# Two-station robotic arc welding cell

**Who needs it, and why**
- Metal fabricators who weld frames and brackets in small batches. They lack welders, and an arm that waits for loading doesn't pay.
- We are an established welding-equipment firm. Our service staff must keep each cell running for years, so the arm is to be our own, not a complete bought robot.

**What it must do**
- MIG/MAG-weld at one station while the operator loads the other, then swap them within 5 s once the arm is clear.
- Turn the work at each station: 250 kg with its fixture, 1,100 mm long, 700 mm across, centre of mass up to 140 mm off the turning axis. One station may be empty.
- Weld at 350 A continuously. Tool load is 6 kg, repeatability ±0.2 mm.
- Keep the torch cable from snagging on the work.

**Where it must fit**
- Floor: 8.0 × 2.7 m, guards and operator's post included, doors shut.
- Travels wired on a lorry, at most 2.55 m wide; passes a 2.5 m high doorway; a 3.5 t forklift lifts it.
- Loading: turning axis 0.85 to 1.05 m above the floor.
- Supply: 400 V three-phase, 63 A. Indoors, 5 to 40 °C, with spatter and dust.

**Fixed interfaces**
- Tool: ISO 9409-1-50-4-M6.
- Customers' fixtures: 100 mm centre, eight M12 on a 250 mm circle, one 12 mm dowel.
- Guards: distances to ISO 13857.

**Business**
- 40 cells a year. Build cost €110,000 at most.
- Any motor can be changed on site without rethreading the arm's cables.

**Our works**
- We are machine builders with a welding and machining shop. Our largest mill takes 1,200 × 600 mm.
- Two fitters build each cell.

The designer's answer:

## Two stations inside a lorry's width

With its heads, a station for 1,100 mm work is about 1.53 m long. Two must fit within 2.55 m.

| Layout | At the brief's limits | Verdict |
|---|---|---|
| Two fixed stations side by side | 2 × 1.53 = 3.1 m across | Too wide |
| Stations swapped about a vertical axis | Corners sweep √(0.77² + 0.57²) = 0.96 m | Fits, but the arm stands 0.2 m further off |
| Stations swapped about a level axis, like a ferris wheel | Sweeps 0.42 + 0.35 = 0.77 m | Chosen; the drive must lift an unbalanced load |

Reach settles it. The arm stands 1,156 mm from the welding axis, and the far end of the work lies 850 mm to one side: √(1,156² + 850²) = 1,435 mm. Another 0.2 m makes that 1,600, beyond the wrist's 1,530: the wrist could no longer stand over the work's far end.

I put the stations 470 mm from the exchange axis, with 1,250 mm between faceplates. The axis is 1,100 mm up and the wheel rests 19° off level, so the loading axis is at 1,100 − 470 sin 19° = 947 mm and the welding axis at 1,253 mm.

## Lifting one full station against an empty one

- **Exchange torque:** 250 × 9.81 × (0.47 + 0.14) = 1,500 N m. A 14 N m motor and a 200:1 cycloidal reducer are rated at 1,900. The brake holds 15 × 200 = 3,000.
- **Station torque:** 250 × 9.81 × 0.14 = 343 N m, against 393 rated.
- **Beam:** 100 × 150 × 8 tube. With half the exchange torque at the idle end it twists 0.06°, or 0.5 mm at a station. An open section would twist far more.
- **Bearings:** the reducer carries the drive end and a self-aligning unit the idle end, so a slight tilt of the axle puts no moment on the idle end.
- **Tailstocks:** a steel fixture 1,250 long grows 0.9 mm over 60 K. A toroidal bearing lets the spindle slide 1 mm each way.

The wheel is over 1.8 m long and won't go on our mill. It is therefore three weldments: hub box, beam and idler arm. They are bolted, set true, then reamed together and pinned. The hub box, 612 × 370 × 312 mm with a 444 mm disc on its outer face, is milled after welding.

## Keeping 350 A out of the bearings

Each driven faceplate sits on a laminate disc. Two 12 mm zirconia dowels carry the torque: 1,000 N m peak over 130 mm is 7.7 kN each, or 68 MPa in shear, against some 900 in bending for zirconia. Two 32 mm brushes take the current off a copper ring, at 175 A ÷ 8.0 cm² = 22 A/cm². The ring's 264 mm bore lies just outside the fixture's M12 holes, which gives a 350 mm faceplate.

## An arm with the torch cable inside

A cable slung beside the forearm is cheaper, but catches on clamps. I run it through a hollow A4 and a 23 mm bore in A6. The cable is 20 mm, so there is little room. Hollow motors and reducers on A2 and A3 hide the leads too.

The links measure 590 mm from shoulder to elbow and 765 mm from elbow to wrist centre. With the 175 mm shoulder offset, that makes 1,530. Holding torques at full stretch, from estimated link masses:

| Axis | Needed, N m | Rated | Reducer |
|---|---|---|---|
| A1 | No weight; about 80 kg m² to swing, so 7.5 rad/s² | 600 | 980 |
| A2 | 160 + 68 kg at 0.59 m + 25 kg at 0.3 m ≈ 630 | 780 | 784 |
| A3 | 6 kg at 1.02 m + 6 at 0.84 + 14 at 0.37 ≈ 160 | 350 | 412 |
| A4, A5 | 6 kg at 0.26 m + 6 at 0.08 ≈ 20 | 40, 35 | 51, 35 |
| A6 | 6 kg at 0.1 m ≈ 6 | 15 | 21 |

A2 has the least to spare, so the castings beyond it are aluminium. The lower arm's slimmest section sees about 6 MPa when holding, and A356 yields at about 80 even as cast, so strength doesn't set its 7 mm wall. Base and turret aren't lifted, and are ductile iron for stiffness.

## Loading while the arc burns

An orange screen rides on the wheel and fills the portal: 15 mm free at each side and at the top, 17 mm above the kerb. A light curtain at the entrance stops only the exchange and the outer station, so welding goes on. The service door stops every axis. The safety controller keeps the arm 120 mm off panes and screen.

## Materials and processes for 40 a year

The cost aim rules out die-casting tools and moulds. The closed, hollow links can't be milled from one block, so they are cored sand castings.

| Pieces | Material | Process, and what it asks |
|---|---|---|
| Skid, supports, pedestal | S235 | Laser- or plasma-cut and sawn, welded; the drive support's and pedestal's seats milled afterwards |
| Hub; beam and idler arm | S235; S355 tube | Welded; the hub's seats milled afterwards, the idler arm bored |
| Base, turret | Ductile iron | Sand-cast; draft, 3 to 5 mm left for the mill |
| Lower arm, elbow, forearm, headstock housings | A356 | The same; openings let the links' cores out |
| Motor flanges, gear case; wrist neck, cheek and body | 6061-T6 | Turned; milled from blocks |
| Faceplates, tail shafts, tool flange | C45 | Turned |
| A4 gears | 16MnCr5 | Hobbed, case-hardened, bores ground |
| Faceplate and torch insulators | Phenolic laminate | Turned |
| Motor covers | PA12 | Sintered from powder; no mould |
| Booth frame; panes | 6063-T6 profile; polycarbonate | Sawn; routed, with play for heat |
| Cabinet shell, portal | DC01 | Laser-cut and folded |

Motors, reducers, bearings, welding source, feeder, torch and switchgear are bought. All nine axes use the same servo drive, which keeps spares few.

## Cables, building and service

Cabinet cables run under the deck, where nine hatches reach them. The wheel's harness passes the exchange reducer's 60 mm bore. The wheel turns half a turn and back, so the harness needs no slip rings. The arm's leads rise through A1's 44 mm bore; four go on through 28 mm sleeves at A2 and A3. The hose package stays outside, with its slack on the deck.

1. Weld and paint the skid.
2. Build the wheel, hang it between its supports and bolt these down.
3. Bolt on the pedestal, then the arm, assembled aside.
4. Add source, torch cleaner and cabinet; lay the cables.
5. Put up walls and portal. Wings, curtain and operator's post follow on site.

Motor and reducer go into A1, A2, A3 and the wheel's drives as one module. A1's motor also comes out alone, through the turret's top, so the leads in A1's bore stay in place. Couplers under the lower arm's caps part the four leads that pass through A2 and A3. A hollow motor comes out with its sleeve, and only that sleeve is threaded again.

## Check against the brief

| Target | Verdict |
|---|---|
| 2.55 m wide for transport | Met: 2.32 m over the fork pockets. It travels wired but for curtain and operator's post, whose leads are drawn through the wings on site |
| Floor 8.0 × 2.7 m | Met: 7.03 × 2.35 m, before the mains plug and the pendant's lead |
| Doorway 2.5 m | Met: 2.22 m over the lamp, arm parked |
| 3.5 t forklift | **Missed** by a truck rated at 0.5 m: the cell's middle lies 1.16 m along the forks. With the front axle 0.5 m behind the load, 3.5 × 1.0 ÷ 1.66 leaves 2.1 t, against an estimated 2.8 t. By the same sum it needs a truck of 2.8 × 1.66 ÷ 1.0 = 4.65 t. Question to the buyer: may a 5 t truck lift it, if its load chart at 1.16 m covers the cell as weighed with the stiffer beam, or must the cell be split, and wired again on site? |
| Work 1,100 × 700 mm | Met: 1,250 between plates; 800 across just clears the beam |
| 250 kg, 140 mm off axis, one side empty | Met: 343 of 393 N m, and 1,500 of 1,900 |
| Swap in 5 s | About 3.5 s at 60°/s with a slowed last 15°; to be timed |
| Loading axis 0.85 to 1.05 m | Met: 0.947 m |
| 350 A continuous | Source and brushes are rated for it; the torch's duty at 350 A is to be confirmed. **Missed** at the 16 mm return leads: they hold at most 70 mm² of copper, good for about 355 A at 30 °C but 320 at 40 °C. They must be 95 mm², and their heating tested |
| 6 kg tool | Met on the estimated masses above |
| ±0.2 mm | **Missed** at the idle end: loading the other station during a weld untwists the beam and shifts the work by up to 0.5 mm. The beam needs a stiffer section, to be worked out, which adds weight. The arm itself and the play and twist of the wheel's drives under that change of load are to be tested |
| Cable clear of the work | Met at forearm and wrist; in return A5 stops at ±115° |
| 400 V, 63 A | Met: breakers of 32 and 25 A |
| 5 to 40 °C, spatter | To be tested: the screen panes float enough for 44 K, but the cabinet's cooling at 40 °C and the headstock shields in spatter are unproven |
| Tool and fixture interfaces | Met: 31.5 mm pilot, four M6 on 50 mm; 100 mm centre, eight M12 on 250 mm, one 12 mm dowel |
| ISO 13857 | **Missed** over the top: the screen's top passes 1.98 m up, about 0.15 m inside guards 2.2 m high, where a high risk asks for 400 mm. Beside the wheel they must rise to 2.4 m, with pieces added on site, and above 1.8 m the arm must keep 400 mm off them. Met elsewhere: the wings' mesh has 27 mm openings, which ask for 120 mm, and the screen's edge passes at 153; openings of 37 would ask for 200. The gaps under the wings, 130 mm, and under the portal's sides, 182 mm, would let an arm in, about 0.2 m from the screen's sweep. A 4 mm steel strip, welded to each wing's lower rail and reaching on to the skid, closes both. It leaves slots of 15 mm at most, which ask for 120, and the sweep is over 150 away |
| Motor change on site | **Missed** at A6: its frameless motor is glued into the wrist, so the wrist is changed whole and the torch cable drawn out. **Missed** in part at A2 and A3, where four leads go back through the new motor's sleeve. Question to the buyer: is that acceptable, or must these three get motors beside their bores, like A1's, in wider and heavier joints, with A2's torque worked out again? The other axes are to be tried by a fitter |
| Our mill; two fitters | Met for the mill: the largest milled weldment is about 1,125 × 555 mm. Building in modules suits two fitters; to be tried |
| €110,000 | Not costed, which must be done before release; sand castings, printed covers, common drives and the wheel harness without slip rings serve it |

Other weak spots:
- The hollow motors and reducers are made to order, so we must stock spares.
- The curtain's beams run from 0.29 to 1.91 m above the floor; from 0.31 to 1.07 m they would leave room to crawl under and reach over. It stands 1.35 m from the wheel's sweep. At 60°/s, about 400 kg m² stop in 1.05 × 400 ÷ (4,900 − 1,500) = 0.12 s, and I allow 0.1 s for curtain, controller and drive. At 1.6 m/s, and with a whole arm of 0.85 m over the top, that asks for 1.6 × 0.22 + 0.85 = 1.2 m. The measured stopping time must confirm it.
- The 5 kg wire reel needs frequent changes: at 350 A it lasts less than an hour of arc time. A feed from a drum beside the cell must be worked out.
- The life of reducers and bearings isn't shown; it has to be calculated from the expected duty.

The model that follows has no stiffer beam, higher guards or thicker return leads, no split and no other motors yet. It can't be released before beam, guards and leads are in it and the buyer has answered on the truck and the motors, since other motors change turret, lower arm, elbow and wrist. Until then none of A2's and A3's hollow motors and reducers is ordered.

design.py (build123d, millimetres) builds the pieces and their assembly, and ends with product, the parts list, where each made piece names the folder of its shop programs. Part 1 of 7:

FILE: design.py
"""Compact two-station arc welding cell: skid, guards, ferris-wheel positioner, six-axis hollow arm and cabinet."""

import functools
import math
from bisect import bisect
from collections import defaultdict
from contextlib import contextmanager, nullcontext
from itertools import accumulate
from types import SimpleNamespace as Sizes

from build123d import *

# x runs from the loading bay to the cabinet, x = 0 is the exchange axis, the service door is on the -y side.

# ---------------------------------------------------------------- fasteners and fits
PITCH = {3: 0.5, 4: 0.7, 5: 0.8, 6: 1, 8: 1.25, 10: 1.5, 12: 1.75, 16: 2}
CORE = {3: 2.5, 4: 3.3, 5: 4.2, 6: 5, 8: 6.8, 10: 8.5, 12: 10.2, 16: 14}
CLEAR = {3: 3.4, 4: 4.5, 5: 5.5, 6: 6.6, 8: 9, 10: 11, 12: 13.5, 16: 17.5}
COARSE = {5: 5.8}  # ISO 273 coarse, for a row of screws that is two metres long
COUNTERBORE = {3: 6.5, 4: 8, 5: 10, 6: 11, 8: 15, 10: 18, 12: 20, 16: 26}
CAP_HEAD = {3: (5.5, 2.5), 4: (7, 3), 5: (8.5, 4), 6: (10, 5), 8: (13, 6), 10: (16, 8), 12: (18, 10), 16: (24, 14)}  # across, key
BUTTON_HEAD = {3: (5.7, 1.65, 2), 4: (7.6, 2.2, 2.5), 5: (9.5, 2.75, 3), 6: (10.5, 3.3, 4), 8: (14, 4.4, 5)}  # across, high, key
SUNK_HEAD = {4: (8.96, 2.5)}  # across, key
HEX_HEAD = {8: (13, 5.3), 10: (16, 6.4), 12: (18, 7.5), 16: (24, 10)}  # across flats, high
NUTS = {5: (8, 4.7), 16: (24, 14.8)}  # across flats, high
RIVET_NUT = {5: (7, 13), 6: (9, 14), 8: (11, 16)}  # hole, length
WASHERS = {6: (6.4, 12, 1.6), 10: (10.5, 20, 2), 12: (13, 24, 2.5)}  # ISO 7089: bore, across, thick
HEAVY_WASHERS, ROOMY = {8: (8.4, 21, 4), 12: (13, 30, 6)}, {8: 12, 12: 16}  # DIN 7349, over holes that let a piece be lined up by 2 each way
gauge_d, gauge_deep = 4, 6  # a reamed seat on each side of every joint takes the two-pin mastering gauge, with the axis as drawn
play, wide_play = 0.06, 0.2  # a spigot is so much under its bore; a wide one in a link's seat
stock, end_stock = 3, 5  # left on a casting's faces for the mill; its ends lean by a degree and take more
clamp_d, clamp_well = 6.5, (15, 10)  # holes that screw a wide piece to the mill's plate, and a well for a screw's head
lead_in = 0.5
edge_break, hand_round = 0.2, 300  # large pieces are dressed by hand before their coat, at each cut that is longer than the way round a hand
slot_play, slot_travel = 0.02, 1  # the second dowel of a pair stands in a slot, so much wider and longer than itself

# ---------------------------------------------------------------- skid
cell_half, deck_top, deck_t = 1100, 180, 10
deck_seams = (-50, 1300, 2500, 3660)
foot_w, foot_t, foot_front = 100, 10, -90
skid_rear = deck_seams[-1]
web_t, web_out, web_h = 10, 1080, deck_top - deck_t - foot_t
web_ends = (-30, 1780, 3638)
rib_xs, robot_rib_xs = (500, 1300, 1850, 2500, 3100), (1300, 1850)  # the two under the robot stand on feet of their own
duct_ys, duct_z = (-800, 140, 520, 980), 135  # cable slots in the ribs, their edges dressed
hatch_d, hatch_hole, hatch_pcd, hatch_t = 290, 250, 270, 4
hatches, deck_drain = [(2290, 15), (2650, -880)], (735, -740)
hatches += [(250, 760), (800, 760), (1700, 690), (2280, 800), (2800, 930), (3470, 850), (3470, -250)]  # a hand reaches the cables in every bay
fork_xs, fork_w, fork_h, fork_out = (1112, 2092), 220, 100, 1160
gusset_xs, gusset_ys, gusset_hole = (0, 1784, 3590), (-340, 340), 20
leveller_in, leveller_out = 120, 25
pad_t = 20
source_at, source_size = (3025, 420), (550, 600, 960)
source_bolts = [(x, y) for x in (-220, 220) for y in (-320, 320)]
cleaner_at, cleaner_h = (1500, 850), 700  # torch cleaner's stand, behind the screen
bushes = Sizes(post=12, lead=20, twin=26, joint=70, hose=100, source=160)  # holes that take a cable bush
hose_hole, lock_hole, lamp_hole, end_hole_y = (2270, 500), (2380, -1020), (2400, 1010), 1030  # cable ways
deck_clamp = (2145, hose_hole[1])  # grips the hose package where it leaves the deck
clamp_screws = [(0, -30), (0, 30)]

# ---------------------------------------------------------------- booth
guard_h, profile, slot_w, slot_deep, pane_t = 2200, 30, 8.4, 8, 8
pane_play = 2.5  # in its slots, for the heat
clip_zs, clip_stagger, clip_reach, clip_t, pane_hole = (350, 1000, 1800), 50, 32, 4, 8  # clips bolt each wide pane to both its uprights
wall_y = cell_half - profile / 2
side_length = 2440
rear_x = side_length + profile / 2
upright_z, upright_length = deck_top + profile, guard_h - deck_top - 2 * profile
far_uprights = (15, 1220, 2425)
near_uprights = (15, 1395, 2315, 2425)
rear_uprights = (-wall_y, 0, wall_y)
lip_t, lip_w, lip_screw = 4, 25, 28  # the sill's foot, and its screws from the sill's middle
far_sill_screws, near_sill_screws, short_sill_screws, rear_sill_screws = (400, 1000, 1650, 2300), (400, 900, 1350), (2370,), (-950, -300, 300, 950)
door_x0, door_x1, door_z0, door_z1 = 1414, 2296, 187, 2163
door_hinge_zs, handle_z, lock_zs = (405, 1980), 1295, (405, 1900)  # a lock holds and watches each free corner
hinge_reach, hinge_pitch, hinge_t, hinge_r = 17, 28, 5, 7
handle_pitch, lock_pitch = 120, 80
stop_box, stop_box_pitch = (36, 90, 40), 110  # inside the door, at the height of its handle
lamp_y, lamp_size, lamp_pitch = 675, (105, 370, 14), 300

# ---------------------------------------------------------------- portal, wings and start post
sheet_t = 2
portal_depth, portal_z0, portal_t, portal_face = 275, deck_top + 2, 3, 75
opening_half, opening_top, return_w = 950, 1993, 25
kerb_w, kerb_h = 10, 25  # with jambs, fillers and drive guard it leaves no slot over 20 round the screen, for which ISO 13857 asks 120 to the danger
portal_screw_zs = (262, 482, 822, 1191, 1421, 1900, 2120)
header_screw_ys = (-950, -475, 0, 475, 950)
post_w, post_x, post_foot, post_foot_t, anchor_pitch, post_sleeve = 60, -2250, 150, 8, 110, 10
wing_x0, wing_x1, wing_z0 = post_x + post_w / 2, -portal_depth, 130
wing_rail, wing_t = 30, 20
wing_screw_zs = [(portal_z0 + guard_h) / 2 + z + side for z in (-920, 0, 920) for side in (-20, 20)]
mesh_cells, mesh_wire = (64, 67), 3  # openings of 27, for which ISO 13857 asks 120; the screen passes at 153
wing_strip_t, wing_strip_x1, wing_strip_zs = 4, -15, (12, 168)  # between the skid's foot and its deck, and past the corner of its web
curtain_z, curtain_length, curtain_pitch, curtain_hole_z = 1100, 1660, 1730, 190  # the lowest beam is 290 up
start_at, start_h, start_w, start_foot = (-3235, 1100), 716, 40, (110, 170, 6)
start_lead_z, rail_lanes = 46, (3.5, -3.5)  # where the start post's lead leaves the far post, and the two leads' heights in a wing rail
button_box, button_pitch, button_screws = (80, 160, 55), 80, [(0, -55), (0, 55)]
button_seam_z = 24  # between the box and its lid
reset_z = 38  # on the lid's side, out of reach from the bay and in full view of it

# ---------------------------------------------------------------- cabinet
cabinet_x0, cabinet_x1, cabinet_y0, cabinet_y1, cabinet_z0, cabinet_z1 = 2860, 3675, -1080, -580, 280, 1482
cabinet_x = (cabinet_x0 + cabinet_x1) / 2
cabinet_w, cabinet_h = cabinet_x1 - cabinet_x0, cabinet_z1 - cabinet_z0 - 2 * sheet_t
cabinet_door_deep = 35
cabinet_deep = cabinet_y1 - cabinet_y0 - cabinet_door_deep - 2
cabinet_door_gap, cabinet_rail, cabinet_seal = 3, (30, 20), (12, 7)  # a rail under the roof and one on the floor stiffen their edges and meet the door's seals
cabinet_hinge_zs = (200, 1000)
plinth_x, plinth_length, plinth_ys, plinth_flange = 3260, 740, (-1056, -604), 40
plinth_bolt, plinth_top_bolt, plinth_bolt_in = 270, 330, 26
gland_plate = (3330, -800)  # where the cables leave the cabinet's floor
display_z, display_size, display_screws = 1070, (240, 165, 70), [(x, z) for x in (-90, 90) for z in (-55, 55)]
holder_screws = [(0, -150), (0, -195)]
entry_cables = (20, 5, 5, 18, 8, 8, 5, 5, 6, 8, 6, 26, 6)  # their diameters, and below their places in the entry plate
entry_holes = [(38 * (2 - k % 5), (-38, 38, 0)[k // 5]) for k in range(len(entry_cables))]
gland_hole, entry_size, entry_t, entry_pitch = 220, 240, 12, 210
earth_stud, door_stud, skid_stud, earth_stud_h = (330, -230), (300, 800), (3100, -800), 16  # on floor, door and deck
cam_lock_at, cam_reach, cam_t, catch_w, catch_in = (-350, 600), 39, 3, 12, 17
cam_half, cam_ramp, cam_slope = 13, 12, 20  # the cam's leading edge is bent back by 4, and draws the door onto its seals
backplate_size, backplate_off = (720, 1080, 5), 28
backplate_bolts = [(x, z) for x in (-330, 330) for z in (100, 1100)]
fan_z, vent_z, isolator_z, inlet_z, stop_z, fan_hole, inlet_pitch = 250, 950, 620, 450, 740, 180, 85  # on the rear side
stop_row = {"Mode switch": -80, "Stop button": 0, "Pendant socket": 80}  # along the rear side
pendant_at, pendant_size, pendant_screws = (220, 800), (250, 190, 60), [(-60, 40), (60, 40)]  # on the back wall
# Switchgear on the back plate: width, height, depth, and where each stands
switchgear = {
    "Servo drive": ((58, 240, 200), [(x * 70, 930) for x in range(-4, 5)]),
    "Rectifier": ((110, 240, 200), [(-250, 600)]),
    "Motion controller": ((180, 200, 130), [(-70, 600)]),
    "Safety controller": ((150, 110, 115), [(110, 600)]),
    "Power supply": ((85, 125, 128), [(250, 600)]),
    "Terminal block": ((300, 60, 55), [(-160, 412), (160, 412)]),  # signals, power
    "Mains filter": ((70, 220, 95), [(-280, 215)]),
    "Contactor": ((45, 90, 100), [(-190, 215), (-130, 215)]),
    "Circuit breaker": ((54, 90, 75), [(-50, 215)]),
    "Weld contactor": ((60, 90, 110), [(60, 215), (150, 215)]),
    "Braking resistor": ((80, 220, 50), [(270, 215)]),
}

# ---------------------------------------------------------------- servo motors and cycloidal reducers
# Flanges, pilots and solid shafts are those of the usual frames; the hollow shafts of A2 and A3, which hide the harness, are made to order
MOTOR_130 = Sizes(side=130, corner=165, pcd=145, m=8, pilot=110, shaft=22, key=6, length=230, out=38, bore=0)
MOTOR_100 = Sizes(side=100, corner=135, pcd=115, m=8, pilot=95, shaft=19, key=6, length=200, out=34, bore=0)
HOLLOW_100 = Sizes(**{**vars(MOTOR_100), "shaft": 40, "bore": 32})
MOTOR_90 = Sizes(side=88, corner=118, pcd=100, m=6, pilot=80, shaft=16, key=5, length=150, out=34, bore=0)
HOLLOW_80 = Sizes(side=80, corner=104, pcd=90, m=5, pilot=70, shaft=40, key=6, length=150, out=32, bore=32)
MOTOR_60 = Sizes(side=60, corner=80, pcd=70, m=4, pilot=50, shaft=11, key=4, length=110, out=21, bore=0)
REAR_60 = Sizes(**vars(MOTOR_60))
# Where a link hides a motor's side, its socket is at the back, under a cover. An angled plug: thread, across, high, and how far its outlet reaches
LARGE_PLUG, SMALL_PLUG, socket_r, socket_h = Sizes(m=17, d=21, high=30, reach=20), Sizes(m=12, d=15, high=24, reach=16), 28, 8
motor_flange_t, motor_cap_screws = 10, [(0, -25), (0, 25)]
sleeve_tube, sleeve_out = 30, 6  # keeps the leads off a hollow motor's shaft, and reaches so far into the lower arm
# d, pcd, m, angles, rim: the case's flange and screws; waist: the case beyond it; out_*: the output; pin: its dowel's radius; offset: of the motor; back: where the output begins; port: the angle of the grease ports in its rim, or 0 if they are in the output; plate_*: the motor flange
E1 = Sizes(d=345, pcd=317, m=12, angles=range(36, 360, 36), screw=80, rim=40, waist=290, length=90, out=260, out_pcd=200, out_m=16, out_n=8, pin=0, bore=60, offset=100, back=24, port=90, plate_d=345, plate_t=20, motor=MOTOR_130, ratio=200)
E2 = Sizes(d=222, pcd=204, m=8, angles=range(45, 360, 45), screw=65, rim=34, waist=186, length=68, out=160, out_pcd=130, out_m=10, out_n=6, pin=0, bore=30, offset=62, back=24, port=112.5, plate_d=222, plate_t=16, motor=MOTOR_90, ratio=130)
A1 = Sizes(d=250, pcd=230, m=10, angles=range(45, 360, 45), screw=70, rim=36, waist=208, length=72, out=180, out_pcd=140, out_m=12, out_n=6, pin=48, bore=44, offset=73, back=24, port=112.5, plate_d=270, plate_t=16, motor=MOTOR_100, ratio=120)
A2 = Sizes(d=205, pcd=188, m=8, angles=range(0, 360, 45), screw=70, rim=36, waist=170, length=74, out=136, out_pcd=106, out_m=12, out_n=10, pin=33, bore=32, offset=0, back=53, port=0, plate_d=205, plate_t=16, motor=HOLLOW_100, ratio=121)
A3 = Sizes(d=170, pcd=156, m=6, angles=[22.5 + 45 * k for k in range(8)], screw=60, rim=34, waist=141, length=66, out=114, out_pcd=88, out_m=10, out_n=8, pin=28, bore=32, offset=0, back=24, port=0, plate_d=170, plate_t=14, motor=HOLLOW_80, ratio=121)
port_r, port_hole = 30, 13  # of the grease ports in an output; the hole in a link that a plug comes out by
joint_seal, pinion_socket = (sleeve_tube, 37, 4), 19  # a lip seal in the output and one in the pinion run on that sleeve; how deep the pinion takes the motor's shaft
pilot_deep, cord, cord_squeezed, groove_w = 2, 2.5, 1.9, 3.4
pin_d, pin_deep = 8, 10  # a dowel, and how deep it sits in each of its pieces
case_pilot, case_recess, motor_pilot, motor_recess = 3, 3.2, 2.5, 3  # spigots on reducer and motor, and their seats in the flange

# ---------------------------------------------------------------- positioner
wheel_z, wheel_tilt, station_r = 1100, 19, 470
head_face_y, tail_face_y = 540, -710
support_y, support_t, support_w = 994, 20, 100
support_x0, support_x1, support_rib_t, support_rib_h = 22, 238, 12, 640
support_foot_x, support_z = (-50, 330), deck_top + 2 * pad_t
support_bolts = [(x, y) for x in (-22, 290) for y in (-28, 28)]
support_duct = (130, 29)
duct_screw_zs = (60, 580)
drive_head_r, idle_head_r = 225, 90
idle_flank, idle_hole_at, idle_hole = [(326, 0), (326, 110), (175, 760)], (225, 75), 100  # the idle support tapers from its foot, and has a hole for a sling
drive_guard_ys, drive_guard_arc, drive_guard_screws = (884, 1067), (92, 268), (105, 155, 205, 255)  # half a drum on the loading side of the drive
idle_notch = [(967, 52), (981, 71), (1007, 93)]  # in the near filler, round the idle bearing and its support: to which y, and half its height
support_window = 90  # under the drive support's web, to pull the harness in
support_clamps, hub_clamps = [(-100, 130), (120, 130), (-100, -130), (180, -300)], [(x, y) for x in (-230, 230) for y in (-130, 130)]
hub_y0, hub_y1, hub_half, hub_high, hub_wall = 566, 878, 306, 185, 8
hub_inner_t, hub_outer_t, hub_end_t, head_plate_t, shim_t = 20, 20, 20, 12, 2
hub_y, hub_between = (hub_y0 + hub_inner_t + hub_y1 - hub_outer_t) / 2, hub_y1 - hub_outer_t - hub_y0 - hub_inner_t
hub_cover_x, hub_stud = 185, (-240, -100)
hub_land = 8  # the ends stand out so far, for the weld
head_plate_bolts = [(y, z) for y in (-100, 100) for z in (-163, 163)]
cover_d, cover_hole, cover_pcd = 200, 168, 185
beam_w, beam_h, beam_wall, beam_end_t = 100, 150, 8, 12  # a fixture 800 across clears it
beam_cover_y, beam_cover_d, beam_cover_pcd = 400, 110, 90
beam_flange, beam_flange_t, beam_seat_d, beam_seat_y = (120, 170), 20, 220, hub_y0 + 1  # bolted to the hub from inside
beam_bolts, beam_pins = [(x, z) for x in (-26, 26) for z in (-51, 51)], [(-30, 0), (30, 0)]
beam_pin_length = 30  # flush with the hub's inside
idler_w, idler_wall, idler_y, idler_half, idler_cap_t = 80, 6, -800, 508, 15
idler_flange_w, idler_flange_t = 180, 15  # on it the idler arm and its axle are set true, and then pinned
idler_bolts, idler_pins = [(x, z) for x in (-72, 72) for z in (-55, 55)], [(-72, 0), (72, 0)]
idler_face = idler_y + idler_w / 2 + idler_flange_t
beam_y0, beam_y1 = idler_face + beam_end_t, beam_seat_y - beam_flange_t
axle_d, axle_seat, axle_y, axle_shoulder_y = 50, 45, idler_face - 6, -936
idle_bearing_d, idle_bearing_pcd = 136, 112
stop_r, post_r, stop_w, lug_w, stop_length, buffer_h = 195, 187, 30, 45, 56, 20
faceplate_d, faceplate_t, faceplate_bore, fixture_pcd, insulator_t = 350, 22, 100, 250, 3
drive_pin_d, drive_pins = 12, [(-E2.out_pcd / 2, 0), (E2.out_pcd / 2, 0)]  # two ceramic dowels carry a station's torque and no current: 7.7 kN each, or 68 MPa of shear, at the peak
head_seat_y = head_face_y + faceplate_t + insulator_t + E2.length + E2.plate_t
drum_r, drum_front, drum_back, drum_floor, drum_wall, drum_neck_wall = 150, 72, -161, 14, 15, 24
drum_neck = station_r - hub_half - shim_t - head_plate_t
drum_bolts = [(y, z) for y in (-110, 110) for z in (39, -131)]
drum_cable_hole = (103, -80)
drum_lid_screws = [(-143, 0), (-72, 124), (-72, -124), (50, 143), (50, -143), (140, 0)]
drum_clamps, drum_seam = [(-88, -88), (-88, 88), (108, -62), (108, 62)], 20
brushes, brush_d, brush_length, brush_spring, holder_d = [(100, 110), (100, -110)], 32, 34, 26, 40
slip_bore, slip_t, slip_screws = 264, 3, 340  # the copper track on the faceplate's back, and its screws' circle
tail_flange, tail_flange_t, tail_sleeve, tail_shaft = 130, 28, 62, 25
tail_bolts, tail_play, tail_sunk = [(x, y) for x in (-30, 30) for y in (-28, 28)], 2, 13
tail_plate_z = tail_face_y - faceplate_t - (idler_y - idler_w / 2)
screen_half, screen_top, screen_tube, screen_pane_t = 935, 878, 30, 3
notch_y, notch_z = 545, 240
screen_bolt_ys = (-600, -100, 400)
screen_top_screws, screen_foot_screws, screen_notch_screws = (-850, -300, 300, 850), (-850, -300, 300), (600, 850)
screen_edge, screen_gap = 2, 5  # the pane ends so far inside its frame, and reaches past it to within so much of axle, idler arm, hub and drive guard
screen_hole, pane_spacer, pane_pad = 12, (8, 20, 1.5), 1.5  # spacer: across, its flange, and how thick; the pane floats 2 each way, which is 44 K over 1700
pane_spacer_length = screen_pane_t + 0.8 * pane_pad
board_size, board_holes, board_off = (124, 80, 1.6), [(x, y) for x in (-57, 57) for y in (-35, 35)], 10
board_plug_ys, board_channel_xs = (32, -32), [-35 + 15.5 * k for k in range(6)]  # each channel's plug from the cabinet, and to its brake
board_supply_x, board_supply_ys = -51, (22, 8)  # 24 V in, and on to the safety controller's and the drives' contacts
junction_size, junction_screws, cover_stud = (110, 90, 45), [(-40, 0), (40, 0)], (0, 64)
junction_plugs = [(0, 0), *[(x, y) for y in (-30, 30) for x in (-39, -13, 13, 39)]]

# ---------------------------------------------------------------- pedestal and arm; the arm's x points ahead, its y to the door
robot_at, robot_plate = (1600, 140), (780, 800)
pedestal_top, pedestal_top_t = 620, 24
pedestal_half, pedestal_face, pedestal_wall, pedestal_rib_t = 210, 125, 6, 8
pedestal_z = deck_top + 2 * pad_t
pedestal_h = pedestal_top - pedestal_top_t - pedestal_z
pedestal_bolts = [(a * x, b * y) for x, y in ((255, 90), (90, 255)) for a in (-1, 1) for b in (-1, 1)]
pedestal_cover_z, pedestal_stud = 135, (-130, 130)
base_r, base_h, base_flange_r, base_flange_t, base_bolt_r, base_dowel_r, base_roof = 160, 175, 182, 24, 190, 167, 20
base_pin, base_pin_deep = 10, 14  # a round pin and a diamond pin locate the base on its pedestal
a1_seat = base_h - pilot_deep + A1.length + A1.plate_t
shoulder_x, shoulder_z, arm_length = 175, 490, 590
arm_y = 112  # the output faces of A2 and A3
a2_seat, a3_seat = arm_y - A2.length - A2.plate_t, arm_y - A3.length - A3.plate_t
skirt_z, skirt_room, turret_floor, turret_wall = base_h + 5, 141, 22, 10
# Rows along a link: place, from and to across it, from and to along the casting's pull, fullness of the section
turret_rows = [(skirt_z - end_stock, -152, 152, -152, 152, 2), (283, -152, 152, -152, 152, 2), (330, -126, 180, -135, 135, 2.1), (385, -62, 232, -100, 100, 2.4), (445, 15, 258, -70, 76, 2.7), (505, 100, 245, -48, 58, 2.8)]
shoulder_r, shoulder_near, shoulder_far = 120, 96, -80
tower_r, tower_top, motor_room = 79, 400, 70
reel_pad_x, reel_pad_z, reel_pad_pitch = -160, 228, 44
a1_stop_x, a1_stop_z, a1_stop_d, a1_lug_w = 152, 161, 26, 24  # the reel foot's tail meets a buffer on the base just past 170 degrees
arm_t, arm_part, arm_wall, arm_seat, arm_way = 66, 32, 7, 16, 40
arm_rows = [(30, -76, 76, 4, 60, 5), (110, -73, 73, 4, 60, 5), (220, -64, 64, 4, 60, 5), (360, -59, 59, 4, 60, 5), (480, -59, 59, 4, 60, 5), (arm_length - 15, -60, 60, 4, 60, 5)]
arm_hubs = ((0, 88, 68, A2), (arm_length, 72, 57, A3))  # place, radius, radius of the room, reducer
# A coupler on the inside of each cap parts the four leads, and lifts out with it: ring and low of the plugs over the sleeve; lanes, level and reach of those along the arm
coupler = Sizes(half=31, ring=22, low=-42, lanes=[15.5 * (k - 1.5) for k in range(4)], level=-24, reach=44, screws=[(0, -22), (0, 22)])
arm_pad_x, arm_pad_screws = 480, (-15, 15)
hose_d, hose_reach, hose_slant, hose_bracket_t, turret_guide_y = 36, 130, 45, 10, -130
forearm_tilt, forearm_z = 4, 90
collar_x, collar_t, collar_d, collar_pilot = 95, 30, 210, 176
collar_sunk = 10  # how deep the heads of its screws bear
collar_screws = [(a * y, b * z) for y, z in ((94, 23), (23, 94)) for a in (-1, 1) for b in (-1, 1)]
elbow_rear, elbow_rear_z, elbow_wall = -125, 105, 8
elbow_rows = [(elbow_rear - end_stock, 36, 236, -76, 76, 2.8), (-75, 22, 243, -84, 84, 3), (0, -4, 234, -94, 94, 3), (60, -16, 220, -105, 105, 2.7), (collar_x + end_stock, -17, 216, -106, 106, 2.5)]
elbow_r, elbow_near, elbow_far = 97, 100, -96
elbow_dent, elbow_dent_deep = [(-62, 106), (36, 106), (6, 205)], 3  # the three-cornered recess over the lower arm's hub
elbow_rear_screws = [(y, elbow_rear_z + z) for y in (-38, 38) for z in (-38, 38)]
gear_module, pinion_teeth, wheel_teeth, gear_w = 1, 38, 62, 10
gear_centres = gear_module * (pinion_teeth + wheel_teeth) / 2
gasket_t, gear_room_d, a4_tube, a4_seal = 0.5, 85, 35, (42, 4)  # the gears run in grease, shut in by gasket, sleeve and lip seal
gear_room, a4_plate_t, a4_plate_screws = 18, 8, [(-62, -25), (62, -25), (-58, 45), (58, 45)]
a4_plate_pins = [(-72, 10), (72, 10)]  # hole and slot are cut with the motor's seat: they hold the gears' centres to 0.04, and the backlash to 0.17 to 0.23
A4 = Sizes(fixed=90, fixed_pcd=74, fixed_m=5, fixed_t=27, d=110, pcd=100, m=4, n=8, rim=18, shaft=45, bore=37, ratio=50)
A5 = Sizes(fixed=62, fixed_pcd=48, fixed_m=3, fixed_t=12, d=80, pcd=71, m=3, n=6, rim=10, shaft=12, bore=0, ratio=80)
a4_x = collar_x + collar_t - pilot_deep
forearm_x0, forearm_x1, forearm_wall = collar_x + collar_t + 3, 605, 6
forearm_seat = a4_x + A4.fixed_t + A4.rim
forearm_rows = [(forearm_x0 - end_stock, -74, 74, -72, 72, 3.2), (200, -71, 71, -68, 68, 4), (290, -61, 61, -56, 56, 4.5), (385, -48, 48, -45, 45, 4.5), (450, -43, 43, -42, 42, 4.5), (forearm_x1 + end_stock, -40, 40, -40, 40, 4.5)]
panel_x, panel_y, panel_slope = 140, 78, 6  # the raised side panels: where they begin, and their slope
panel_shape = [(0, 61), (182, 53), (282, 20)]  # along the panel, half height
window_shape = [(186, 44), (322, 44), (380, 18)]
panel_screws = [(22, -42), (22, 42), (110, -50), (110, 50), (262, 0)]
shaft_y, bracket_x, bracket_t, bracket_seat, bracket_ear = 24, 300, 12, -8, 36.5  # the A5 drive
neck_length, neck_half, neck_bolt, nose_bore = 55, 40, 29, 68
neck_way = (-22, 10, 33)  # from and to across the forearm, and half its height: the torch cable swings out in it as A5 bends
neck_pins, cheek_pins, wrist_arm_pins = [(33, 20), (-33, -20)], [(632.5, z) for z in (-21.5, 21.5)], [(66.5, y) for y in (-31, 31)]
small_pin, small_pin_deep = 4, 6
wrist_x, wrist_half, wrist_face, wrist_rear, wrist_front, flange_x = 760, 40, 41, 37, 114, 156  # the body begins ahead of A5, where the torch cable bends
wrist_arm_t, wrist_arm_end, wrist_arm_screws = 8, 90, [(z, y) for z in (54, 79) for y in (-31, 31)]
bevel_x, bevel_half, bevel_pilot = 635, 14, 14
cheek_r, cheek_out, cheek_relief = 42, 84, 5
cheek_seat = wrist_face + A5.rim + A5.fixed_t
belt_floor = cheek_seat + 7
cheek_bolts = [(x, z) for x in (618, 647) for z in (-21.5, 21.5)]
bevel_screws = [(bevel_x - 10.5, -10.5), (bevel_x + 10.5, 10.5)]
cheek_cover_screws = [(x, z) for x in (622, 690, wrist_x) for z in (-37.5, 37.5)]
pulley_teeth, pulley_d, belt_w, belt_t = 24, 22.2, 9, 1.3  # GT3
roller_d, roller_bush, roller_throw, roller_at = 20, 14, 3, ((bevel_x + wrist_x) / 2, 11.5)  # on the belt's back; turning its bush takes up 1 to 3 of the belt's length
pulley_bore, pulley_seat, pulley_washer, pulley_short = 8, 7.2, 1.5, 0.4  # a shaft ends short of the washer, so that its screw clamps the pulley on a shoulder
pulley_key, key_sunk = (2, 6), 1.2  # DIN 6885: 100 MPa on its flank at the motor's peak, if the clamp carried nothing
A6 = Sizes(d=76, pcd=68, rim=12, waist=60, out=52, length=30, out_pcd=41, ratio=50)
a6_bore, a6_shaft, a6_shaft_bore, a6_bearing = 60, 30, 27, (30, 42, 7)
a6_bearing_x, a6_stator_x, a6_stator_length, a6_brake_length, a6_encoder_t = 68, 82, 24, 14, 4
a6_stack_pcd, a6_disc_d = 52, 46  # three screws clamp encoder and brake to the body
wrist_cap_t, wrist_cap_pcd, bell_rim = 3, 70, (63, 2)
guide_d, torch_cable_d, bell_d = 25, 20, 38
lead_box, lead_box_x, lead_box_flat, lead_box_screws = (26, 68, 18), 80, 37, [(9, -7), (-9, 15)]  # on the wrist's far side
tool_flange_d, tool_pcd, tool_pilot = 63, 50, 31.5  # ISO 9409-1-50-4-M6
insulator_d, torch_insulator_t, insulator_floor, torch_pcd, torch_mount_length, mount_pilot, mount_pin = 72, 24, 10, 58, 77, 32, 20
washer_t = WASHERS[6][2]
torch_straight, torch_bend, torch_reach = 70, 45, 120
feeder_x0, feeder_x1, feeder_half, feeder_z0, feeder_z1 = -525, -255, 80, 31, 250
feeder_bracket_t, feeder_screws = 8, [(x, y) for x in (-480, -300) for y in (-45, 45)]
rod_at, rod_tilt, rod_length, rod_t, rod_screws, rod_clamp = (-440, 52), 6, 280, 10, (15, 60), 130
reel_d, reel_t, reel_turn, reel_tilt, reel_arm, reel_screws = 270, 110, -28, 27, 187, [(0, 48), (0, -48), (48, 0), (-48, 0)]
conduit_bow = (-230, 410, 420)  # the slack of the wire's conduit hangs out to here

ORANGE, DARK, GREY, MID, BLACK, SILVER = "#e06c08 paint", "#3a3d40 paint", "#a2a3a4 paint", "#727374 paint", "#1c1c1e paint", "#d4d5d8 paint"
WHITE, SMOKE, AMBER = "#f0f0f0 paint", "dark grey clear", "#dc5c00 clear"
S235, S355, DC01, C45, AL, AL_SHEET, AL_PROFILE, A356, IRON = "mild steel S235", "structural steel S355", "steel DC01", "steel C45", "aluminium 6061-T6", "aluminium 5052-H32", "aluminium 6063-T6", "aluminium A356", "ductile iron"


# ================================================================ the list of pieces, and the features they are built from
PX, NX, PY, NY, PZ, NZ = (1, 0, 0), (-1, 0, 0), (0, 1, 0), (0, -1, 0), (0, 0, 1), (0, 0, -1)
UP, DOWN = (Align.CENTER, Align.CENTER, Align.MIN), (Align.CENTER, Align.CENTER, Align.MAX)
ADD, CUT = Mode.ADD, Mode.SUBTRACT
PIECES, SHAPES = {}, {}
FEATURES = defaultdict(list)  # each piece's stock form, then its machined features; the programs and the thread lists are made from them
building = []


def listed(name, build, **entry):
    @functools.cache
    @functools.wraps(build)
    def once():
        building.append(name)
        part = build()
        building.pop()
        return part

    PIECES[name], SHAPES[name] = entry, once
    return once


def title(build):
    return build.__name__[5:].replace("_", " ").capitalize()


def made(material, finish, **more):
    return lambda build: listed(title(build), build, folder=build.__name__[5:], material=material, finish=finish, **more)


def bought(what, finish, grams, **more):
    return lambda build: listed(title(build), build, bought=what, finish=finish, grams=grams, **more)


def note(kind, **sizes):
    FEATURES[building[-1]].append(Sizes(kind=kind, **sizes))


def at(origin=(0, 0, 0), z=PZ, x=None):
    return Plane(origin=origin, x_dir=x or (PY if z[0] else PX), z_dir=z).location


def spots(side, level, points=((0, 0),)):
    """Places on a face that looks toward side; points are its other two coordinates, in the order x, y, z."""
    k = [bool(v) for v in side].index(True)
    return [at((*p[:k], level, *p[k:]), side) for p in points]


def ring(pcd, angles, centre=(0, 0)):
    angles = [k * 360 / angles for k in range(angles)] if isinstance(angles, int) else angles
    return [(centre[0] + pcd / 2 * math.cos(math.radians(a)), centre[1] + pcd / 2 * math.sin(math.radians(a))) for a in angles]


def radial(r, angles, z=0):
    """Places on a round face about z."""
    return [Rot(0, 0, a) * at((r, 0, z), PX) for a in angles]


def square(pitch, centre=(0, 0)):
    return [(centre[0] + x * pitch / 2, centre[1] + y * pitch / 2) for x in (-1, 1) for y in (-1, 1)]


CORNERS = range(45, 360, 90)


def disc(d, z0, z1, points=((0, 0),), mode=ADD):
    with Locations(*[(x, y, z0) for x, y in points]):
        Cylinder(d / 2, z1 - z0, align=UP, mode=mode)


def block(x0, x1, y0, y1, z0, z1, r=0, mode=ADD):
    with BuildSketch(Plane.XY.offset(z0)) as plan:
        with Locations(((x0 + x1) / 2, (y0 + y1) / 2)):
            RectangleRounded(x1 - x0, y1 - y0, r) if r else Rectangle(x1 - x0, y1 - y0)
    extrude(plan.sketch, z1 - z0, mode=mode)


def pierced(places, d, depth):
    """Holes that come with the blank, or with a bought part."""
    with Locations(*places):
        Cylinder(d / 2, depth, align=DOWN, mode=CUT)


def machined(kind, **sizes):
    if not any(f.kind == "blank" for f in FEATURES[building[-1]]):
        note("blank", shape=BuildPart._get_context().part)
    note(kind, **sizes)


def drilled(places, d, depth, blind=False):
    machined("drill", places=places, d=d, depth=depth, blind=blind)
    pierced(places, d, depth)


def reamed(places, d, depth, blind=False):
    machined("ream", places=places, d=d, depth=depth, blind=blind)
    pierced(places, d, depth)
    if blind:
        pierced(places, d - (0.2 if d <= 13 else 0.5), depth + 1)


def tapped(places, m, depth, blind=False, pitch=None):
    pitch = pitch or PITCH[m]
    core = CORE[m] if pitch == PITCH.get(m) else m - pitch
    machined("tap", places=places, m=m, pitch=pitch, core=core, depth=depth, blind=blind)
    pierced(places, m, depth)
    if blind:
        pierced(places, core, depth + 2 * pitch)


def gauge_seat(place):
    reamed([place], gauge_d, gauge_deep, blind=True)


def spot_faced(places, d, depth):
    machined("spot", places=places, d=d, depth=depth)
    pierced(places, d, depth)


def counterbored(places, m, depth, sunk):
    drilled(places, CLEAR[m], depth)
    spot_faced(places, COUNTERBORE[m], sunk)


def countersunk(places, m, depth):
    across = SUNK_HEAD[m][0]
    machined("drill", places=places, d=CLEAR[m], depth=depth, blind=False, countersink=across)
    pierced(places, CLEAR[m], depth)
    with Locations(*places):
        Cone(m / 2, across / 2, (across - m) / 2, align=DOWN, mode=CUT)


def sunk_clamp_holes(places, depth):
    """The mill passes over their screws; each well ends in the drill's point."""
    d, deep = clamp_well
    drilled(places, d, deep, blind=True)
    with Locations(*[place * Pos(0, 0, -deep) for place in places]):
        Cone(0, d / 2, d / 2 / math.tan(math.radians(59)), align=DOWN, mode=CUT)
    drilled(places, clamp_d, depth)


def bored(places, d, depth, hollow=0, fit=False, chamfered=False, through=False):
    """A round face, recess or groove; hollow is the diameter in its middle that has no metal to take."""
    machined("bore", places=places, d=d, depth=depth, hollow=hollow, fit=fit, chamfered=chamfered, through=through)
    pierced(places, d, depth)
    if chamfered:
        with Locations(*places):
            Cone(d / 2 - lead_in, d / 2 + lead_in, 2 * lead_in, align=DOWN, mode=CUT)


def grooved(place, d, w, depth):
    machined("groove", places=[place], d=d, w=w, depth=depth)
    with BuildSketch(place) as groove:
        Circle((d + w) / 2)
        Circle((d - w) / 2, mode=CUT)
    extrude(groove.sketch, -depth, mode=CUT)


def pocketed(place, plan, depth, r, through=False):
    """A pocket, step or face; plan lies in the place's x and y, and r is its smallest inside radius."""
    machined("pocket", places=[place], plan=plan, depth=depth, r=r, through=through)
    extrude(place * plan, depth, dir=-Plane(place).z_dir, mode=CUT)


def doweled(side, level, pair, d, depth):
    """Through a plate for two dowels: the first one's hole locates it, and the second one's slot, which points at the first, clocks it."""
    hole, slot = spots(side, level, pair)
    reamed([hole], d, depth)
    with BuildSketch() as plan:
        SlotOverall(d + slot_travel, d + slot_play)
    pocketed(at(slot.position, side, hole.position - slot.position), plan.face(), depth, d / 2, through=True)


def dressed(part, least=hand_round):
    """Breaks the cut edges round a blank's outline and its large openings, and along the free edges of a folded one."""
    machined("dress")
    form = FEATURES[building[-1]][0]
    rims = [e for f in part.faces().filter_by(Plane.XY) for w in f.wires() if w.length > least for e in w.edges()]
    tips = [Vector(*q, form.length / 2) for q in (form.path[0], form.path[-1])] if form.kind == "fold" else []
    chamfer(rims + [e for tip in tips for e in part.edges().filter_by(Axis.Z).sort_by_distance(tip)[:2]], edge_break)


def outline(points, r=0):
    with BuildSketch() as plan:
        Polygon(*points, align=None)
        if r:
            fillet(plan.vertices(), r)
    face = plan.face()
    return face if face.normal_at().Z > 0 else -face


def rounded_box(x0, x1, y0, y1, r):
    return outline([(x0, y0), (x1, y0), (x1, y1), (x0, y1)], r)


def both_sides(half):
    return [(x, -y) for x, y in half] + half[::-1]


def plate(plan, t):
    """Cut from sheet or plate."""
    note("plate", t=t)
    extrude(plan, t)


def milled(plan, t, r=10):
    """Cut out of a block; r is the outline's smallest inside radius."""
    note("block", plan=plan, t=t, r=r)
    extrude(plan, t)


def sawn(length, kind, **section):
    """A length of stock along z."""
    note("saw", length=length, section={"type": kind, **section})
    s = Sizes(**section)
    with BuildSketch() as cut:
        if kind == "rect":
            Rectangle(s.w, s.h)
        elif kind == "box":
            RectangleRounded(s.w, s.h, s.r)
            RectangleRounded(s.w - 2 * s.wall, s.h - 2 * s.wall, s.r - s.wall, mode=CUT)
        elif kind in ("round", "tube"):
            Circle(s.d / 2)
            if kind == "tube":
                Circle(s.d / 2 - s.wall, mode=CUT)
        elif kind == "channel":
            Rectangle(s.w, s.h, align=(Align.CENTER, Align.MIN))
            with Locations((0, s.wall)):
                Rectangle(s.w - 2 * s.wall, s.h, align=(Align.CENTER, Align.MIN), mode=CUT)
        else:
            add(outline(s.outline))
            for void in s.holes:
                add(outline(void), mode=CUT)
    extrude(cut.sketch, length)


def folded(path, t, r, length):
    """Sheet folded along z; path is its outside, and turns left at each bend."""
    note("fold", path=path, t=t, r=r, length=length)
    p = [Vector(*q) for q in path]
    lefts = [Vector(PZ).cross(b - a).normalized() for a, b in zip(p, p[1:])]
    inner = [q + (a + b) * (t / (1 + a.dot(b))) for q, a, b in zip(p, lefts[:1] + lefts, lefts + lefts[-1:])]
    with BuildSketch() as section:
        add(outline([(q.X, q.Y) for q in p + inner[::-1]]))
        for corners, radius in ((p, r + t), (inner, r)):
            fillet([v for v in section.vertices() if any((v.center() - q).length < 1e-3 for q in corners[1:-1])], radius)
    extrude(section.sketch, length)


def rolled(r, t, arc, length):
    """Sheet rolled about z to the inside radius r, between two angles."""
    note("roll", r=r, t=t, arc=arc, length=length)
    revolve(Rot(0, 0, arc[0]) * (Plane.XZ * rounded_box(r, r + t, 0, length, 0)), Axis.Z, arc[1] - arc[0])


def turned(points, edge=lead_in):
    """A body of revolution about z from its (radius, z) corners, anticlockwise; each outside corner is chamfered."""
    broken = []
    for a, b, c in zip(points[-1:] + points, points, points[1:] + points[:1]):
        u, v = Vector(*b) - Vector(*a), Vector(*c) - Vector(*b)
        sharp = b[0] > 0 and u.normalized().cross(v.normalized()).Z > 0.9 and min(u.length, v.length) > 2.5 * edge
        broken += [tuple(Vector(*b) + w.normalized() * edge)[:2] for w in (-u, v)] if sharp else [b]
    note("turn", profile=broken)
    revolve(Plane.XZ * outline(broken), Axis.Z)


def steps(*sizes, bore=0):
    """Corners of a stepped shaft or bush from z, diameter, z, diameter, ... z; a stepped bore is given likewise."""
    walk = lambda s: [(d / 2, z) for z0, d, z1 in zip(s[::2], s[1::2], s[2::2]) for z in (z0, z1)]
    return walk(sizes) + walk(bore if isinstance(bore, tuple) else (sizes[0], bore, sizes[-1]))[::-1]


def round_body(corners, place=Location()):
    """A boss, barrel or core of a casting, from (radius, z) corners; a third number rounds the corner."""
    with BuildSketch() as half:
        add(outline([c[:2] for c in corners]))
        for c in corners:
            if len(c) > 2:
                fillet(half.vertices().sort_by_distance(c[:2])[0], c[2])
    return place * Solid.revolve(Plane.XZ * half.face(), 360, Axis.Z)


def core_print(d, z0, z1, place=Location()):
    """A core's round end, which narrows from z0 to z1 and ends in a shallow cone."""
    way = math.copysign(1, z1 - z0)
    return round_body([(0, z0), (d / 2, z0), (d / 2 - 0.03 * abs(z1 - z0), z1), (0, z1 + way * 0.03 * d)], place)


def poured(outside, prints=(), room=None):
    """A sand casting: the pattern's body, less a core that is its room and its prints."""
    core = room.fuse(*prints) if room else None
    note("cast", outside=outside, prints=prints, core=core)
    add(outside)
    if core:
        add(core, mode=CUT)


def section(x, y0, y1, z0, z1, n, mid, slope):
    """A link's outline across x: n is 2 for an ellipse and 6 for nearly square; both halves lean in from the parting at mid."""
    y, half, edges = (y0 + y1) / 2, (y1 - y0) / 2, []
    for high in (z1 - mid, z0 - mid):
        lean = slope * abs(high)
        turns = [k * math.pi / 400 for k in range(401)]
        rise = [abs(math.sin(t)) ** (2 / n) if 0 < k < 400 else 0 for k, t in enumerate(turns)]
        fine = [Vector(x, y + (half - lean * r) * math.copysign(abs(math.cos(t)) ** (2 / n), math.cos(t)), mid + high * r) for t, r in zip(turns, rise)]
        run = [0, *accumulate((b - a).length for a, b in zip(fine, fine[1:]))]
        marks = [(bisect(run, s := run[-1] * k / 12) - 1, s) for k in range(1, 12)]
        points = [fine[0], *(fine[i] + (fine[i + 1] - fine[i]) * ((s - run[i]) / (run[i + 1] - run[i])) for i, s in marks), fine[-1]]
        ways = [Vector(0, -lean, way * high).normalized() * (run[-1] / 12) for way in (1, -1)]
        edges.append(Edge.make_spline(points, ways, parameters=list(range(13)), scale=False))
    return Wire(edges)


def even(rows, count=16):
    """Rows at even steps, on curves that pass through the given ones and never overshoot them."""
    gaps = [b[0] - a[0] for a, b in zip(rows, rows[1:])]
    rates = [[(v - u) / h for u, v in zip(a, b)] for a, b, h in zip(rows, rows[1:], gaps)]
    slopes = [rates[0], *([2 * p * q / (p + q) if p * q > 0 else 0 for p, q in zip(a, b)] for a, b in zip(rates, rates[1:])), rates[-1]]
    out = []
    for i in range(count):
        s, k = i * sum(gaps) / (count - 1), 0
        while k < len(gaps) - 1 and s > gaps[k]:
            s, k = s - gaps[k], k + 1
        t, h = s / gaps[k], gaps[k]
        out.append([(1 + 2 * t) * (1 - t) ** 2 * a + t * (1 - t) ** 2 * h * p + t * t * (3 - 2 * t) * b + t * t * (t - 1) * h * q for a, b, p, q in zip(rows[k], rows[k + 1], slopes[k], slopes[k + 1])])
    return out


def leaning_ends(body, plane, *ends):
    """Gives a link's flat ends their draft; each is its place along the plane's x, and the way that it looks."""
    for x, way in ends:
        for side in (-1, 1):
            body = body.split(Plane(plane.location * at((x, 0, 0), (way * math.cos(math.radians(1.1)), 0, side * math.sin(math.radians(1.1))))), Keep.BOTTOM)
    return body


def link_body(rows, plane, wall=0, span=None, mid=0):
    """A smooth body through rows along the plane's x, parted at z = mid; with wall, the room inside it over span."""
    rows = even(rows, 61)
    if wall:
        slope = lambda k, i: (rows[min(k + 1, 60)][i] - rows[max(k - 1, 0)][i]) / (rows[min(k + 1, 60)][0] - rows[max(k - 1, 0)][0])
        rows = [(r[0], *(r[i] + wall * math.hypot(1, slope(k, i)) * (1 if i % 2 else -1) for i in range(1, 5)), r[5]) for k, r in enumerate(rows)]
        inside = [r for r in rows if span[0] <= r[0] <= span[1]]
        rows = [(span[0], *inside[0][1:]), *inside[2:-2], (span[1], *inside[-1][1:])]
    return Solid.make_loft([plane * section(*r, mid, math.tan(math.radians(1.5))) for r in even(rows)])


def keyed(d, w, z0, z1, mode, room=0):
    """A shaft with its parallel key, or the bore for one."""
    disc(d, z0, z1, mode=mode)
    block(0, d / 2 + 0.45 * w + room, -w / 2, w / 2, z0, z1, mode=mode)


def gear_outline(teeth, backlash=0.1, pressure=math.radians(20)):
    pitch_r = gear_module * teeth / 2
    base, tip, root = pitch_r * math.cos(pressure), pitch_r + gear_module, pitch_r - 1.25 * gear_module
    involute = lambda a: math.tan(a) - a
    half = lambda r: (math.pi * gear_module / 2 - backlash) / (2 * pitch_r) + involute(pressure) - involute(math.acos(min(base / r, 1)))
    polar = lambda r, a: (r * math.cos(a), r * math.sin(a))
    edges = []
    for k in range(teeth):
        a, b = 2 * math.pi * k / teeth, 2 * math.pi * (k + 1) / teeth
        edges += [Edge.make_three_point_arc(*[polar(r, a - half(r)) for r in (root, pitch_r, tip)]), Edge.make_line(polar(tip, a - half(tip)), polar(tip, a + half(tip))),
                  Edge.make_three_point_arc(*[polar(r, a + half(r)) for r in (tip, pitch_r, root)]), Edge.make_line(polar(root, a + half(root)), polar(root, b - half(root)))]
    return Face(Wire(edges))


def circle(d, *holes):
    with BuildSketch() as plan:
        Circle(d / 2)
        for hole in holes:
            Circle(hole / 2, mode=CUT)
    return plan.face()


def stud(place, m, length, pitch=None):
    """A bought part's male thread, from its place down."""
    note("stud", places=[place], m=m, pitch=pitch or PITCH[m], depth=length)
    with Locations(place):
        Cylinder(m / 2, length, align=DOWN)


# ================================================================ standard parts
def standard(name, size, build, finish="zinc steel", **more):
    if name not in PIECES:
        listed(name, build, bought=size, finish=finish, **more)
    return name


def make_screw(kind, m, length):
    tip = min(0.6, 0.12 * m)
    shank = [(0, -length), (m / 2 - tip, -length), (m / 2, tip - length), (m / 2, 0)]
    with BuildPart() as p:
        if kind == "ISO4017":
            flats, high = HEX_HEAD[m]
            revolve(Plane.XZ * outline(shank + [(0, 0)]), Axis.Z)
            with BuildSketch():
                RegularPolygon(flats / 2, 6, major_radius=False)
            extrude(amount=high)
        elif kind == "ISO10642":
            d, key = SUNK_HEAD[m]
            revolve(Plane.XZ * outline(shank[:-1] + [(m / 2, (m - d) / 2), (d / 2, 0), (0, 0)]), Axis.Z)
            with BuildSketch():
                RegularPolygon(key / 2, 6, major_radius=False)
            extrude(amount=-0.4 * m, mode=CUT)
        else:
            d, high, key = BUTTON_HEAD[m] if kind == "ISO7380" else (CAP_HEAD[m][0], m, CAP_HEAD[m][1])
            crown = [(d / 2, 0.2 * high), (0.42 * d, 0.62 * high), (0.27 * d, high)] if kind == "ISO7380" else [(d / 2, 0.9 * high), (d / 2 - 0.1 * high, high)]
            revolve(Plane.XZ * outline(shank + [(d / 2, 0), *crown, (0, high)]), Axis.Z)
            with BuildSketch(Plane.XY.offset(high)):
                RegularPolygon(key / 2, 6, major_radius=False)
            extrude(amount=-0.55 * high, mode=CUT)
    return p.part


def cap(m, length):
    return standard(f"Cap screw M{m}x{length}", f"ISO4762 M{m}x{length}", lambda: make_screw("ISO4762", m, length), "blackened steel")


def button(m, length):
    return standard(f"Button screw M{m}x{length}", f"ISO7380 M{m}x{length}", lambda: make_screw("ISO7380", m, length))

def sunk_screw(m, length):
    return standard(f"Countersunk screw M{m}x{length}", f"ISO10642 M{m}x{length}", lambda: make_screw("ISO10642", m, length))


def bolt(m, length):
    return standard(f"Hex bolt M{m}x{length}", f"ISO4017 M{m}x{length}", lambda: make_screw("ISO4017", m, length))


def make_set_screw(m, length):
    with BuildPart() as p:
        turned(steps(-length, m, 0), 0.8)
        with BuildSketch():
            RegularPolygon(m / 4, 6, major_radius=False)
        extrude(amount=-length / 2, mode=CUT)
    return p.part


def set_screw(m, length):
    return standard(f"Set screw M{m}x{length}", f"ISO4026 M{m}x{length}", lambda: make_set_screw(m, length), "blackened steel")


def make_bush(outside, bore, length):
    with BuildPart() as p:
        turned(steps(0, outside, length, bore=bore), 0.3)
    return p.part


def make_diamond_pin(d, length):
    """An m6 shank to press in, an undercut, and a g6 head on which four flats leave two lands, along y."""
    narrow, long, undercut = 0.36 * d, 0.75 * d, 0.5
    with BuildPart() as p:
        turned(steps(0, d + 0.01, length / 2, d - undercut, length / 2 + undercut, d - 0.01, length), 0.3)
        extrude(Pos(0, 0, length / 2) * (circle(2 * d) - outline([(narrow, 0), (0, long), (-narrow, 0), (0, -long)])), length / 2, mode=CUT)
    return p.part


def make_o_ring(bore):
    with BuildPart() as p:
        Torus((bore + cord) / 2, cord / 2)
    return p.part


def make_nut(m):
    flats, high = NUTS[m]
    with BuildPart() as p:
        with BuildSketch():
            RegularPolygon(flats / 2, 6, major_radius=False)
            Circle(m / 2, mode=CUT)
        extrude(amount=high)
    return p.part


def make_rivet_nut(m):
    """Flush with z = 0; it bulges behind the wall when it is set."""
    hole, length = RIVET_NUT[m]
    with BuildPart() as p:
        disc(hole, -length, 0)
        disc(m + 0.3, -4, 0, mode=CUT)
        tapped(spots(PZ, -4), m, length - 4)
    return p.part


def make_cable_bush(hole):
    """Its lip lies on z = 0."""
    with BuildPart() as p:
        turned(steps(-10, hole + 0.2, 0, hole + 5, 2, bore=hole - (3 if hole < 30 else 8)), 0.5)
    return p.part


def make_lip_seal(bore, outside, wide):
    """Its lip is at the upper end."""
    with BuildPart() as p:
        turned(steps(0, outside + 0.1, wide, bore=(0, bore + 2, wide - 1.5, bore, wide)), 0.3)
    return p.part


def stocked(name, what, finish, grams, build):
    if name not in PIECES:
        listed(name, build, bought=what, finish=finish, grams=grams)
    return name


def rivet_nut(m):
    return stocked(f"Rivet nut M{m}", f"blind rivet nut M{m}, steel, flush head", "zinc steel", 0.07 * m * m, lambda: make_rivet_nut(m))


def cable_bush(hole):
    return stocked(f"Cable bush {hole}", f"push-in cable grommet for a hole of {hole}, EPDM", "black rubber", round(0.1 * hole, 1), lambda: make_cable_bush(hole))


def lip_seal(bore, outside, wide):
    return stocked(f"Lip seal {bore}", f"lip seal {bore} x {outside} x {wide}, FKM", "black rubber", round(0.0016 * (outside ** 2 - bore ** 2) * wide), lambda: make_lip_seal(bore, outside, wide))


def o_ring(bore):
    return standard(f"O-ring {bore}", f"ORING {bore}x{cord}", lambda: make_o_ring(bore), "black rubber")


def dowel(d, length):
    return standard(f"Dowel {d}x{length}", f"ISO2338 {d}x{length}", lambda: make_bush(d, 0, length), "steel")


def diamond_pin(d, length):
    return standard(f"Diamond pin {d}x{length}", f"diamond dowel pin {d} m6 x {length}, head g6, hardened and ground steel", lambda: make_diamond_pin(d, length), "steel", grams={4: 1, 8: 6, 10: 14}[d])


def bearing(number, bore, outside, width):
    split = bore + 0.32 * (outside - bore)
    return (standard(f"Bearing {number} outer", f"BEARING {number}", lambda: make_bush(outside, split + 0.1, width), "steel"),
            standard(f"Bearing {number} inner", f"BEARING {number}", lambda: make_bush(split, bore, width), "steel"))


def washer(m):
    bore, across, thick = WASHERS[m]
    return standard(f"Washer M{m}", f"ISO7089 M{m}", lambda: make_bush(across, bore, thick))


def heavy_washer(m):
    bore, across, thick = HEAVY_WASHERS[m]
    return stocked(f"Heavy washer M{m}", f"heavy washer DIN 7349, {bore} x {across} x {thick}", "zinc steel", round(0.0062 * (across ** 2 - bore ** 2) * thick), lambda: make_bush(across, bore, thick))


def special_bearing(number, what, grams, bore, outside, width):
    split = bore + 0.32 * (outside - bore)
    return (stocked(f"Bearing {number} outer", what, "steel", 0.7 * grams, lambda: make_bush(outside, split + 0.1, width)),
            stocked(f"Bearing {number} inner", what, "steel", 0.3 * grams, lambda: make_bush(split, bore, width)))


NUT = standard("Nut M5", "ISO4032 M5", lambda: make_nut(5))
LEVELLER_NUT = standard("Nut M16", "ISO4032 M16", lambda: make_nut(16))
WASHER = washer(6)
STANDOFF = standard("Standoff", "STANDOFF M3x12", lambda: make_bush(4.2, 3, board_off + sheet_t))


# ================================================================ skid
@made(S235, DARK)
def make_skid_side_foot():
    length = skid_rear - foot_front
    with BuildPart() as p:
        sawn(length, "rect", w=foot_w, h=foot_t)
        drilled(spots(PY, foot_t / 2, [(leveller_out, z) for z in (leveller_in, length - leveller_in)]), CLEAR[16], foot_t)
        drilled(spots(PY, foot_t / 2, [(leveller_out, z) for z in (40, length / 2 - 70, length / 2 + 70, length - 40)]), CLEAR[12], foot_t)  # anchors
        dressed(p.part, 0)
    return p.part


@made(S235, DARK)
def make_skid_end_foot():
    with BuildPart() as p:
        sawn(2 * cell_half - foot_w, "rect", w=foot_w, h=foot_t)
    return p.part


@made(S235, DARK)
def make_fork_pocket():
    with BuildPart() as p:
        sawn(2 * fork_out, "box", w=fork_w, h=fork_h, wall=5, r=10)
        dressed(p.part)
    return p.part


def skid_web(x0, x1, fork_x):
    with BuildPart() as p:
        plate(rounded_box(0, x1 - x0, 0, web_h, 0), web_t)
        block(fork_x - x0 - fork_w / 2 - 0.5, fork_x - x0 + fork_w / 2 + 0.5, 0, fork_h, 0, web_t, mode=CUT)
    return p.part


@made(S235, DARK)
def make_skid_front_web():
    return skid_web(*web_ends[:2], fork_xs[0])


@made(S235, DARK)
def make_skid_rear_web():
    return skid_web(*web_ends[1:], fork_xs[1])


@made(S235, DARK)
def make_skid_end():
    with BuildPart() as p:
        plate(rounded_box(web_t - web_out, web_out - web_t, 0, web_h, 0), web_t)
        pierced(spots(PZ, web_t, [(s * end_hole_y, duct_z - foot_t) for s in (-1, 1)]), bushes.twin, web_t)  # cables
    return p.part


@made(S235, DARK)
def make_skid_rib():
    with BuildPart() as p:
        plate(rounded_box(web_t - web_out, web_out - web_t, 0, web_h, 0), web_t)
        with BuildSketch():
            with Locations(*[(y, duct_z - foot_t) for y in duct_ys]):
                SlotOverall(150, 50)
        extrude(amount=web_t, mode=CUT)
        dressed(p.part)
    return p.part
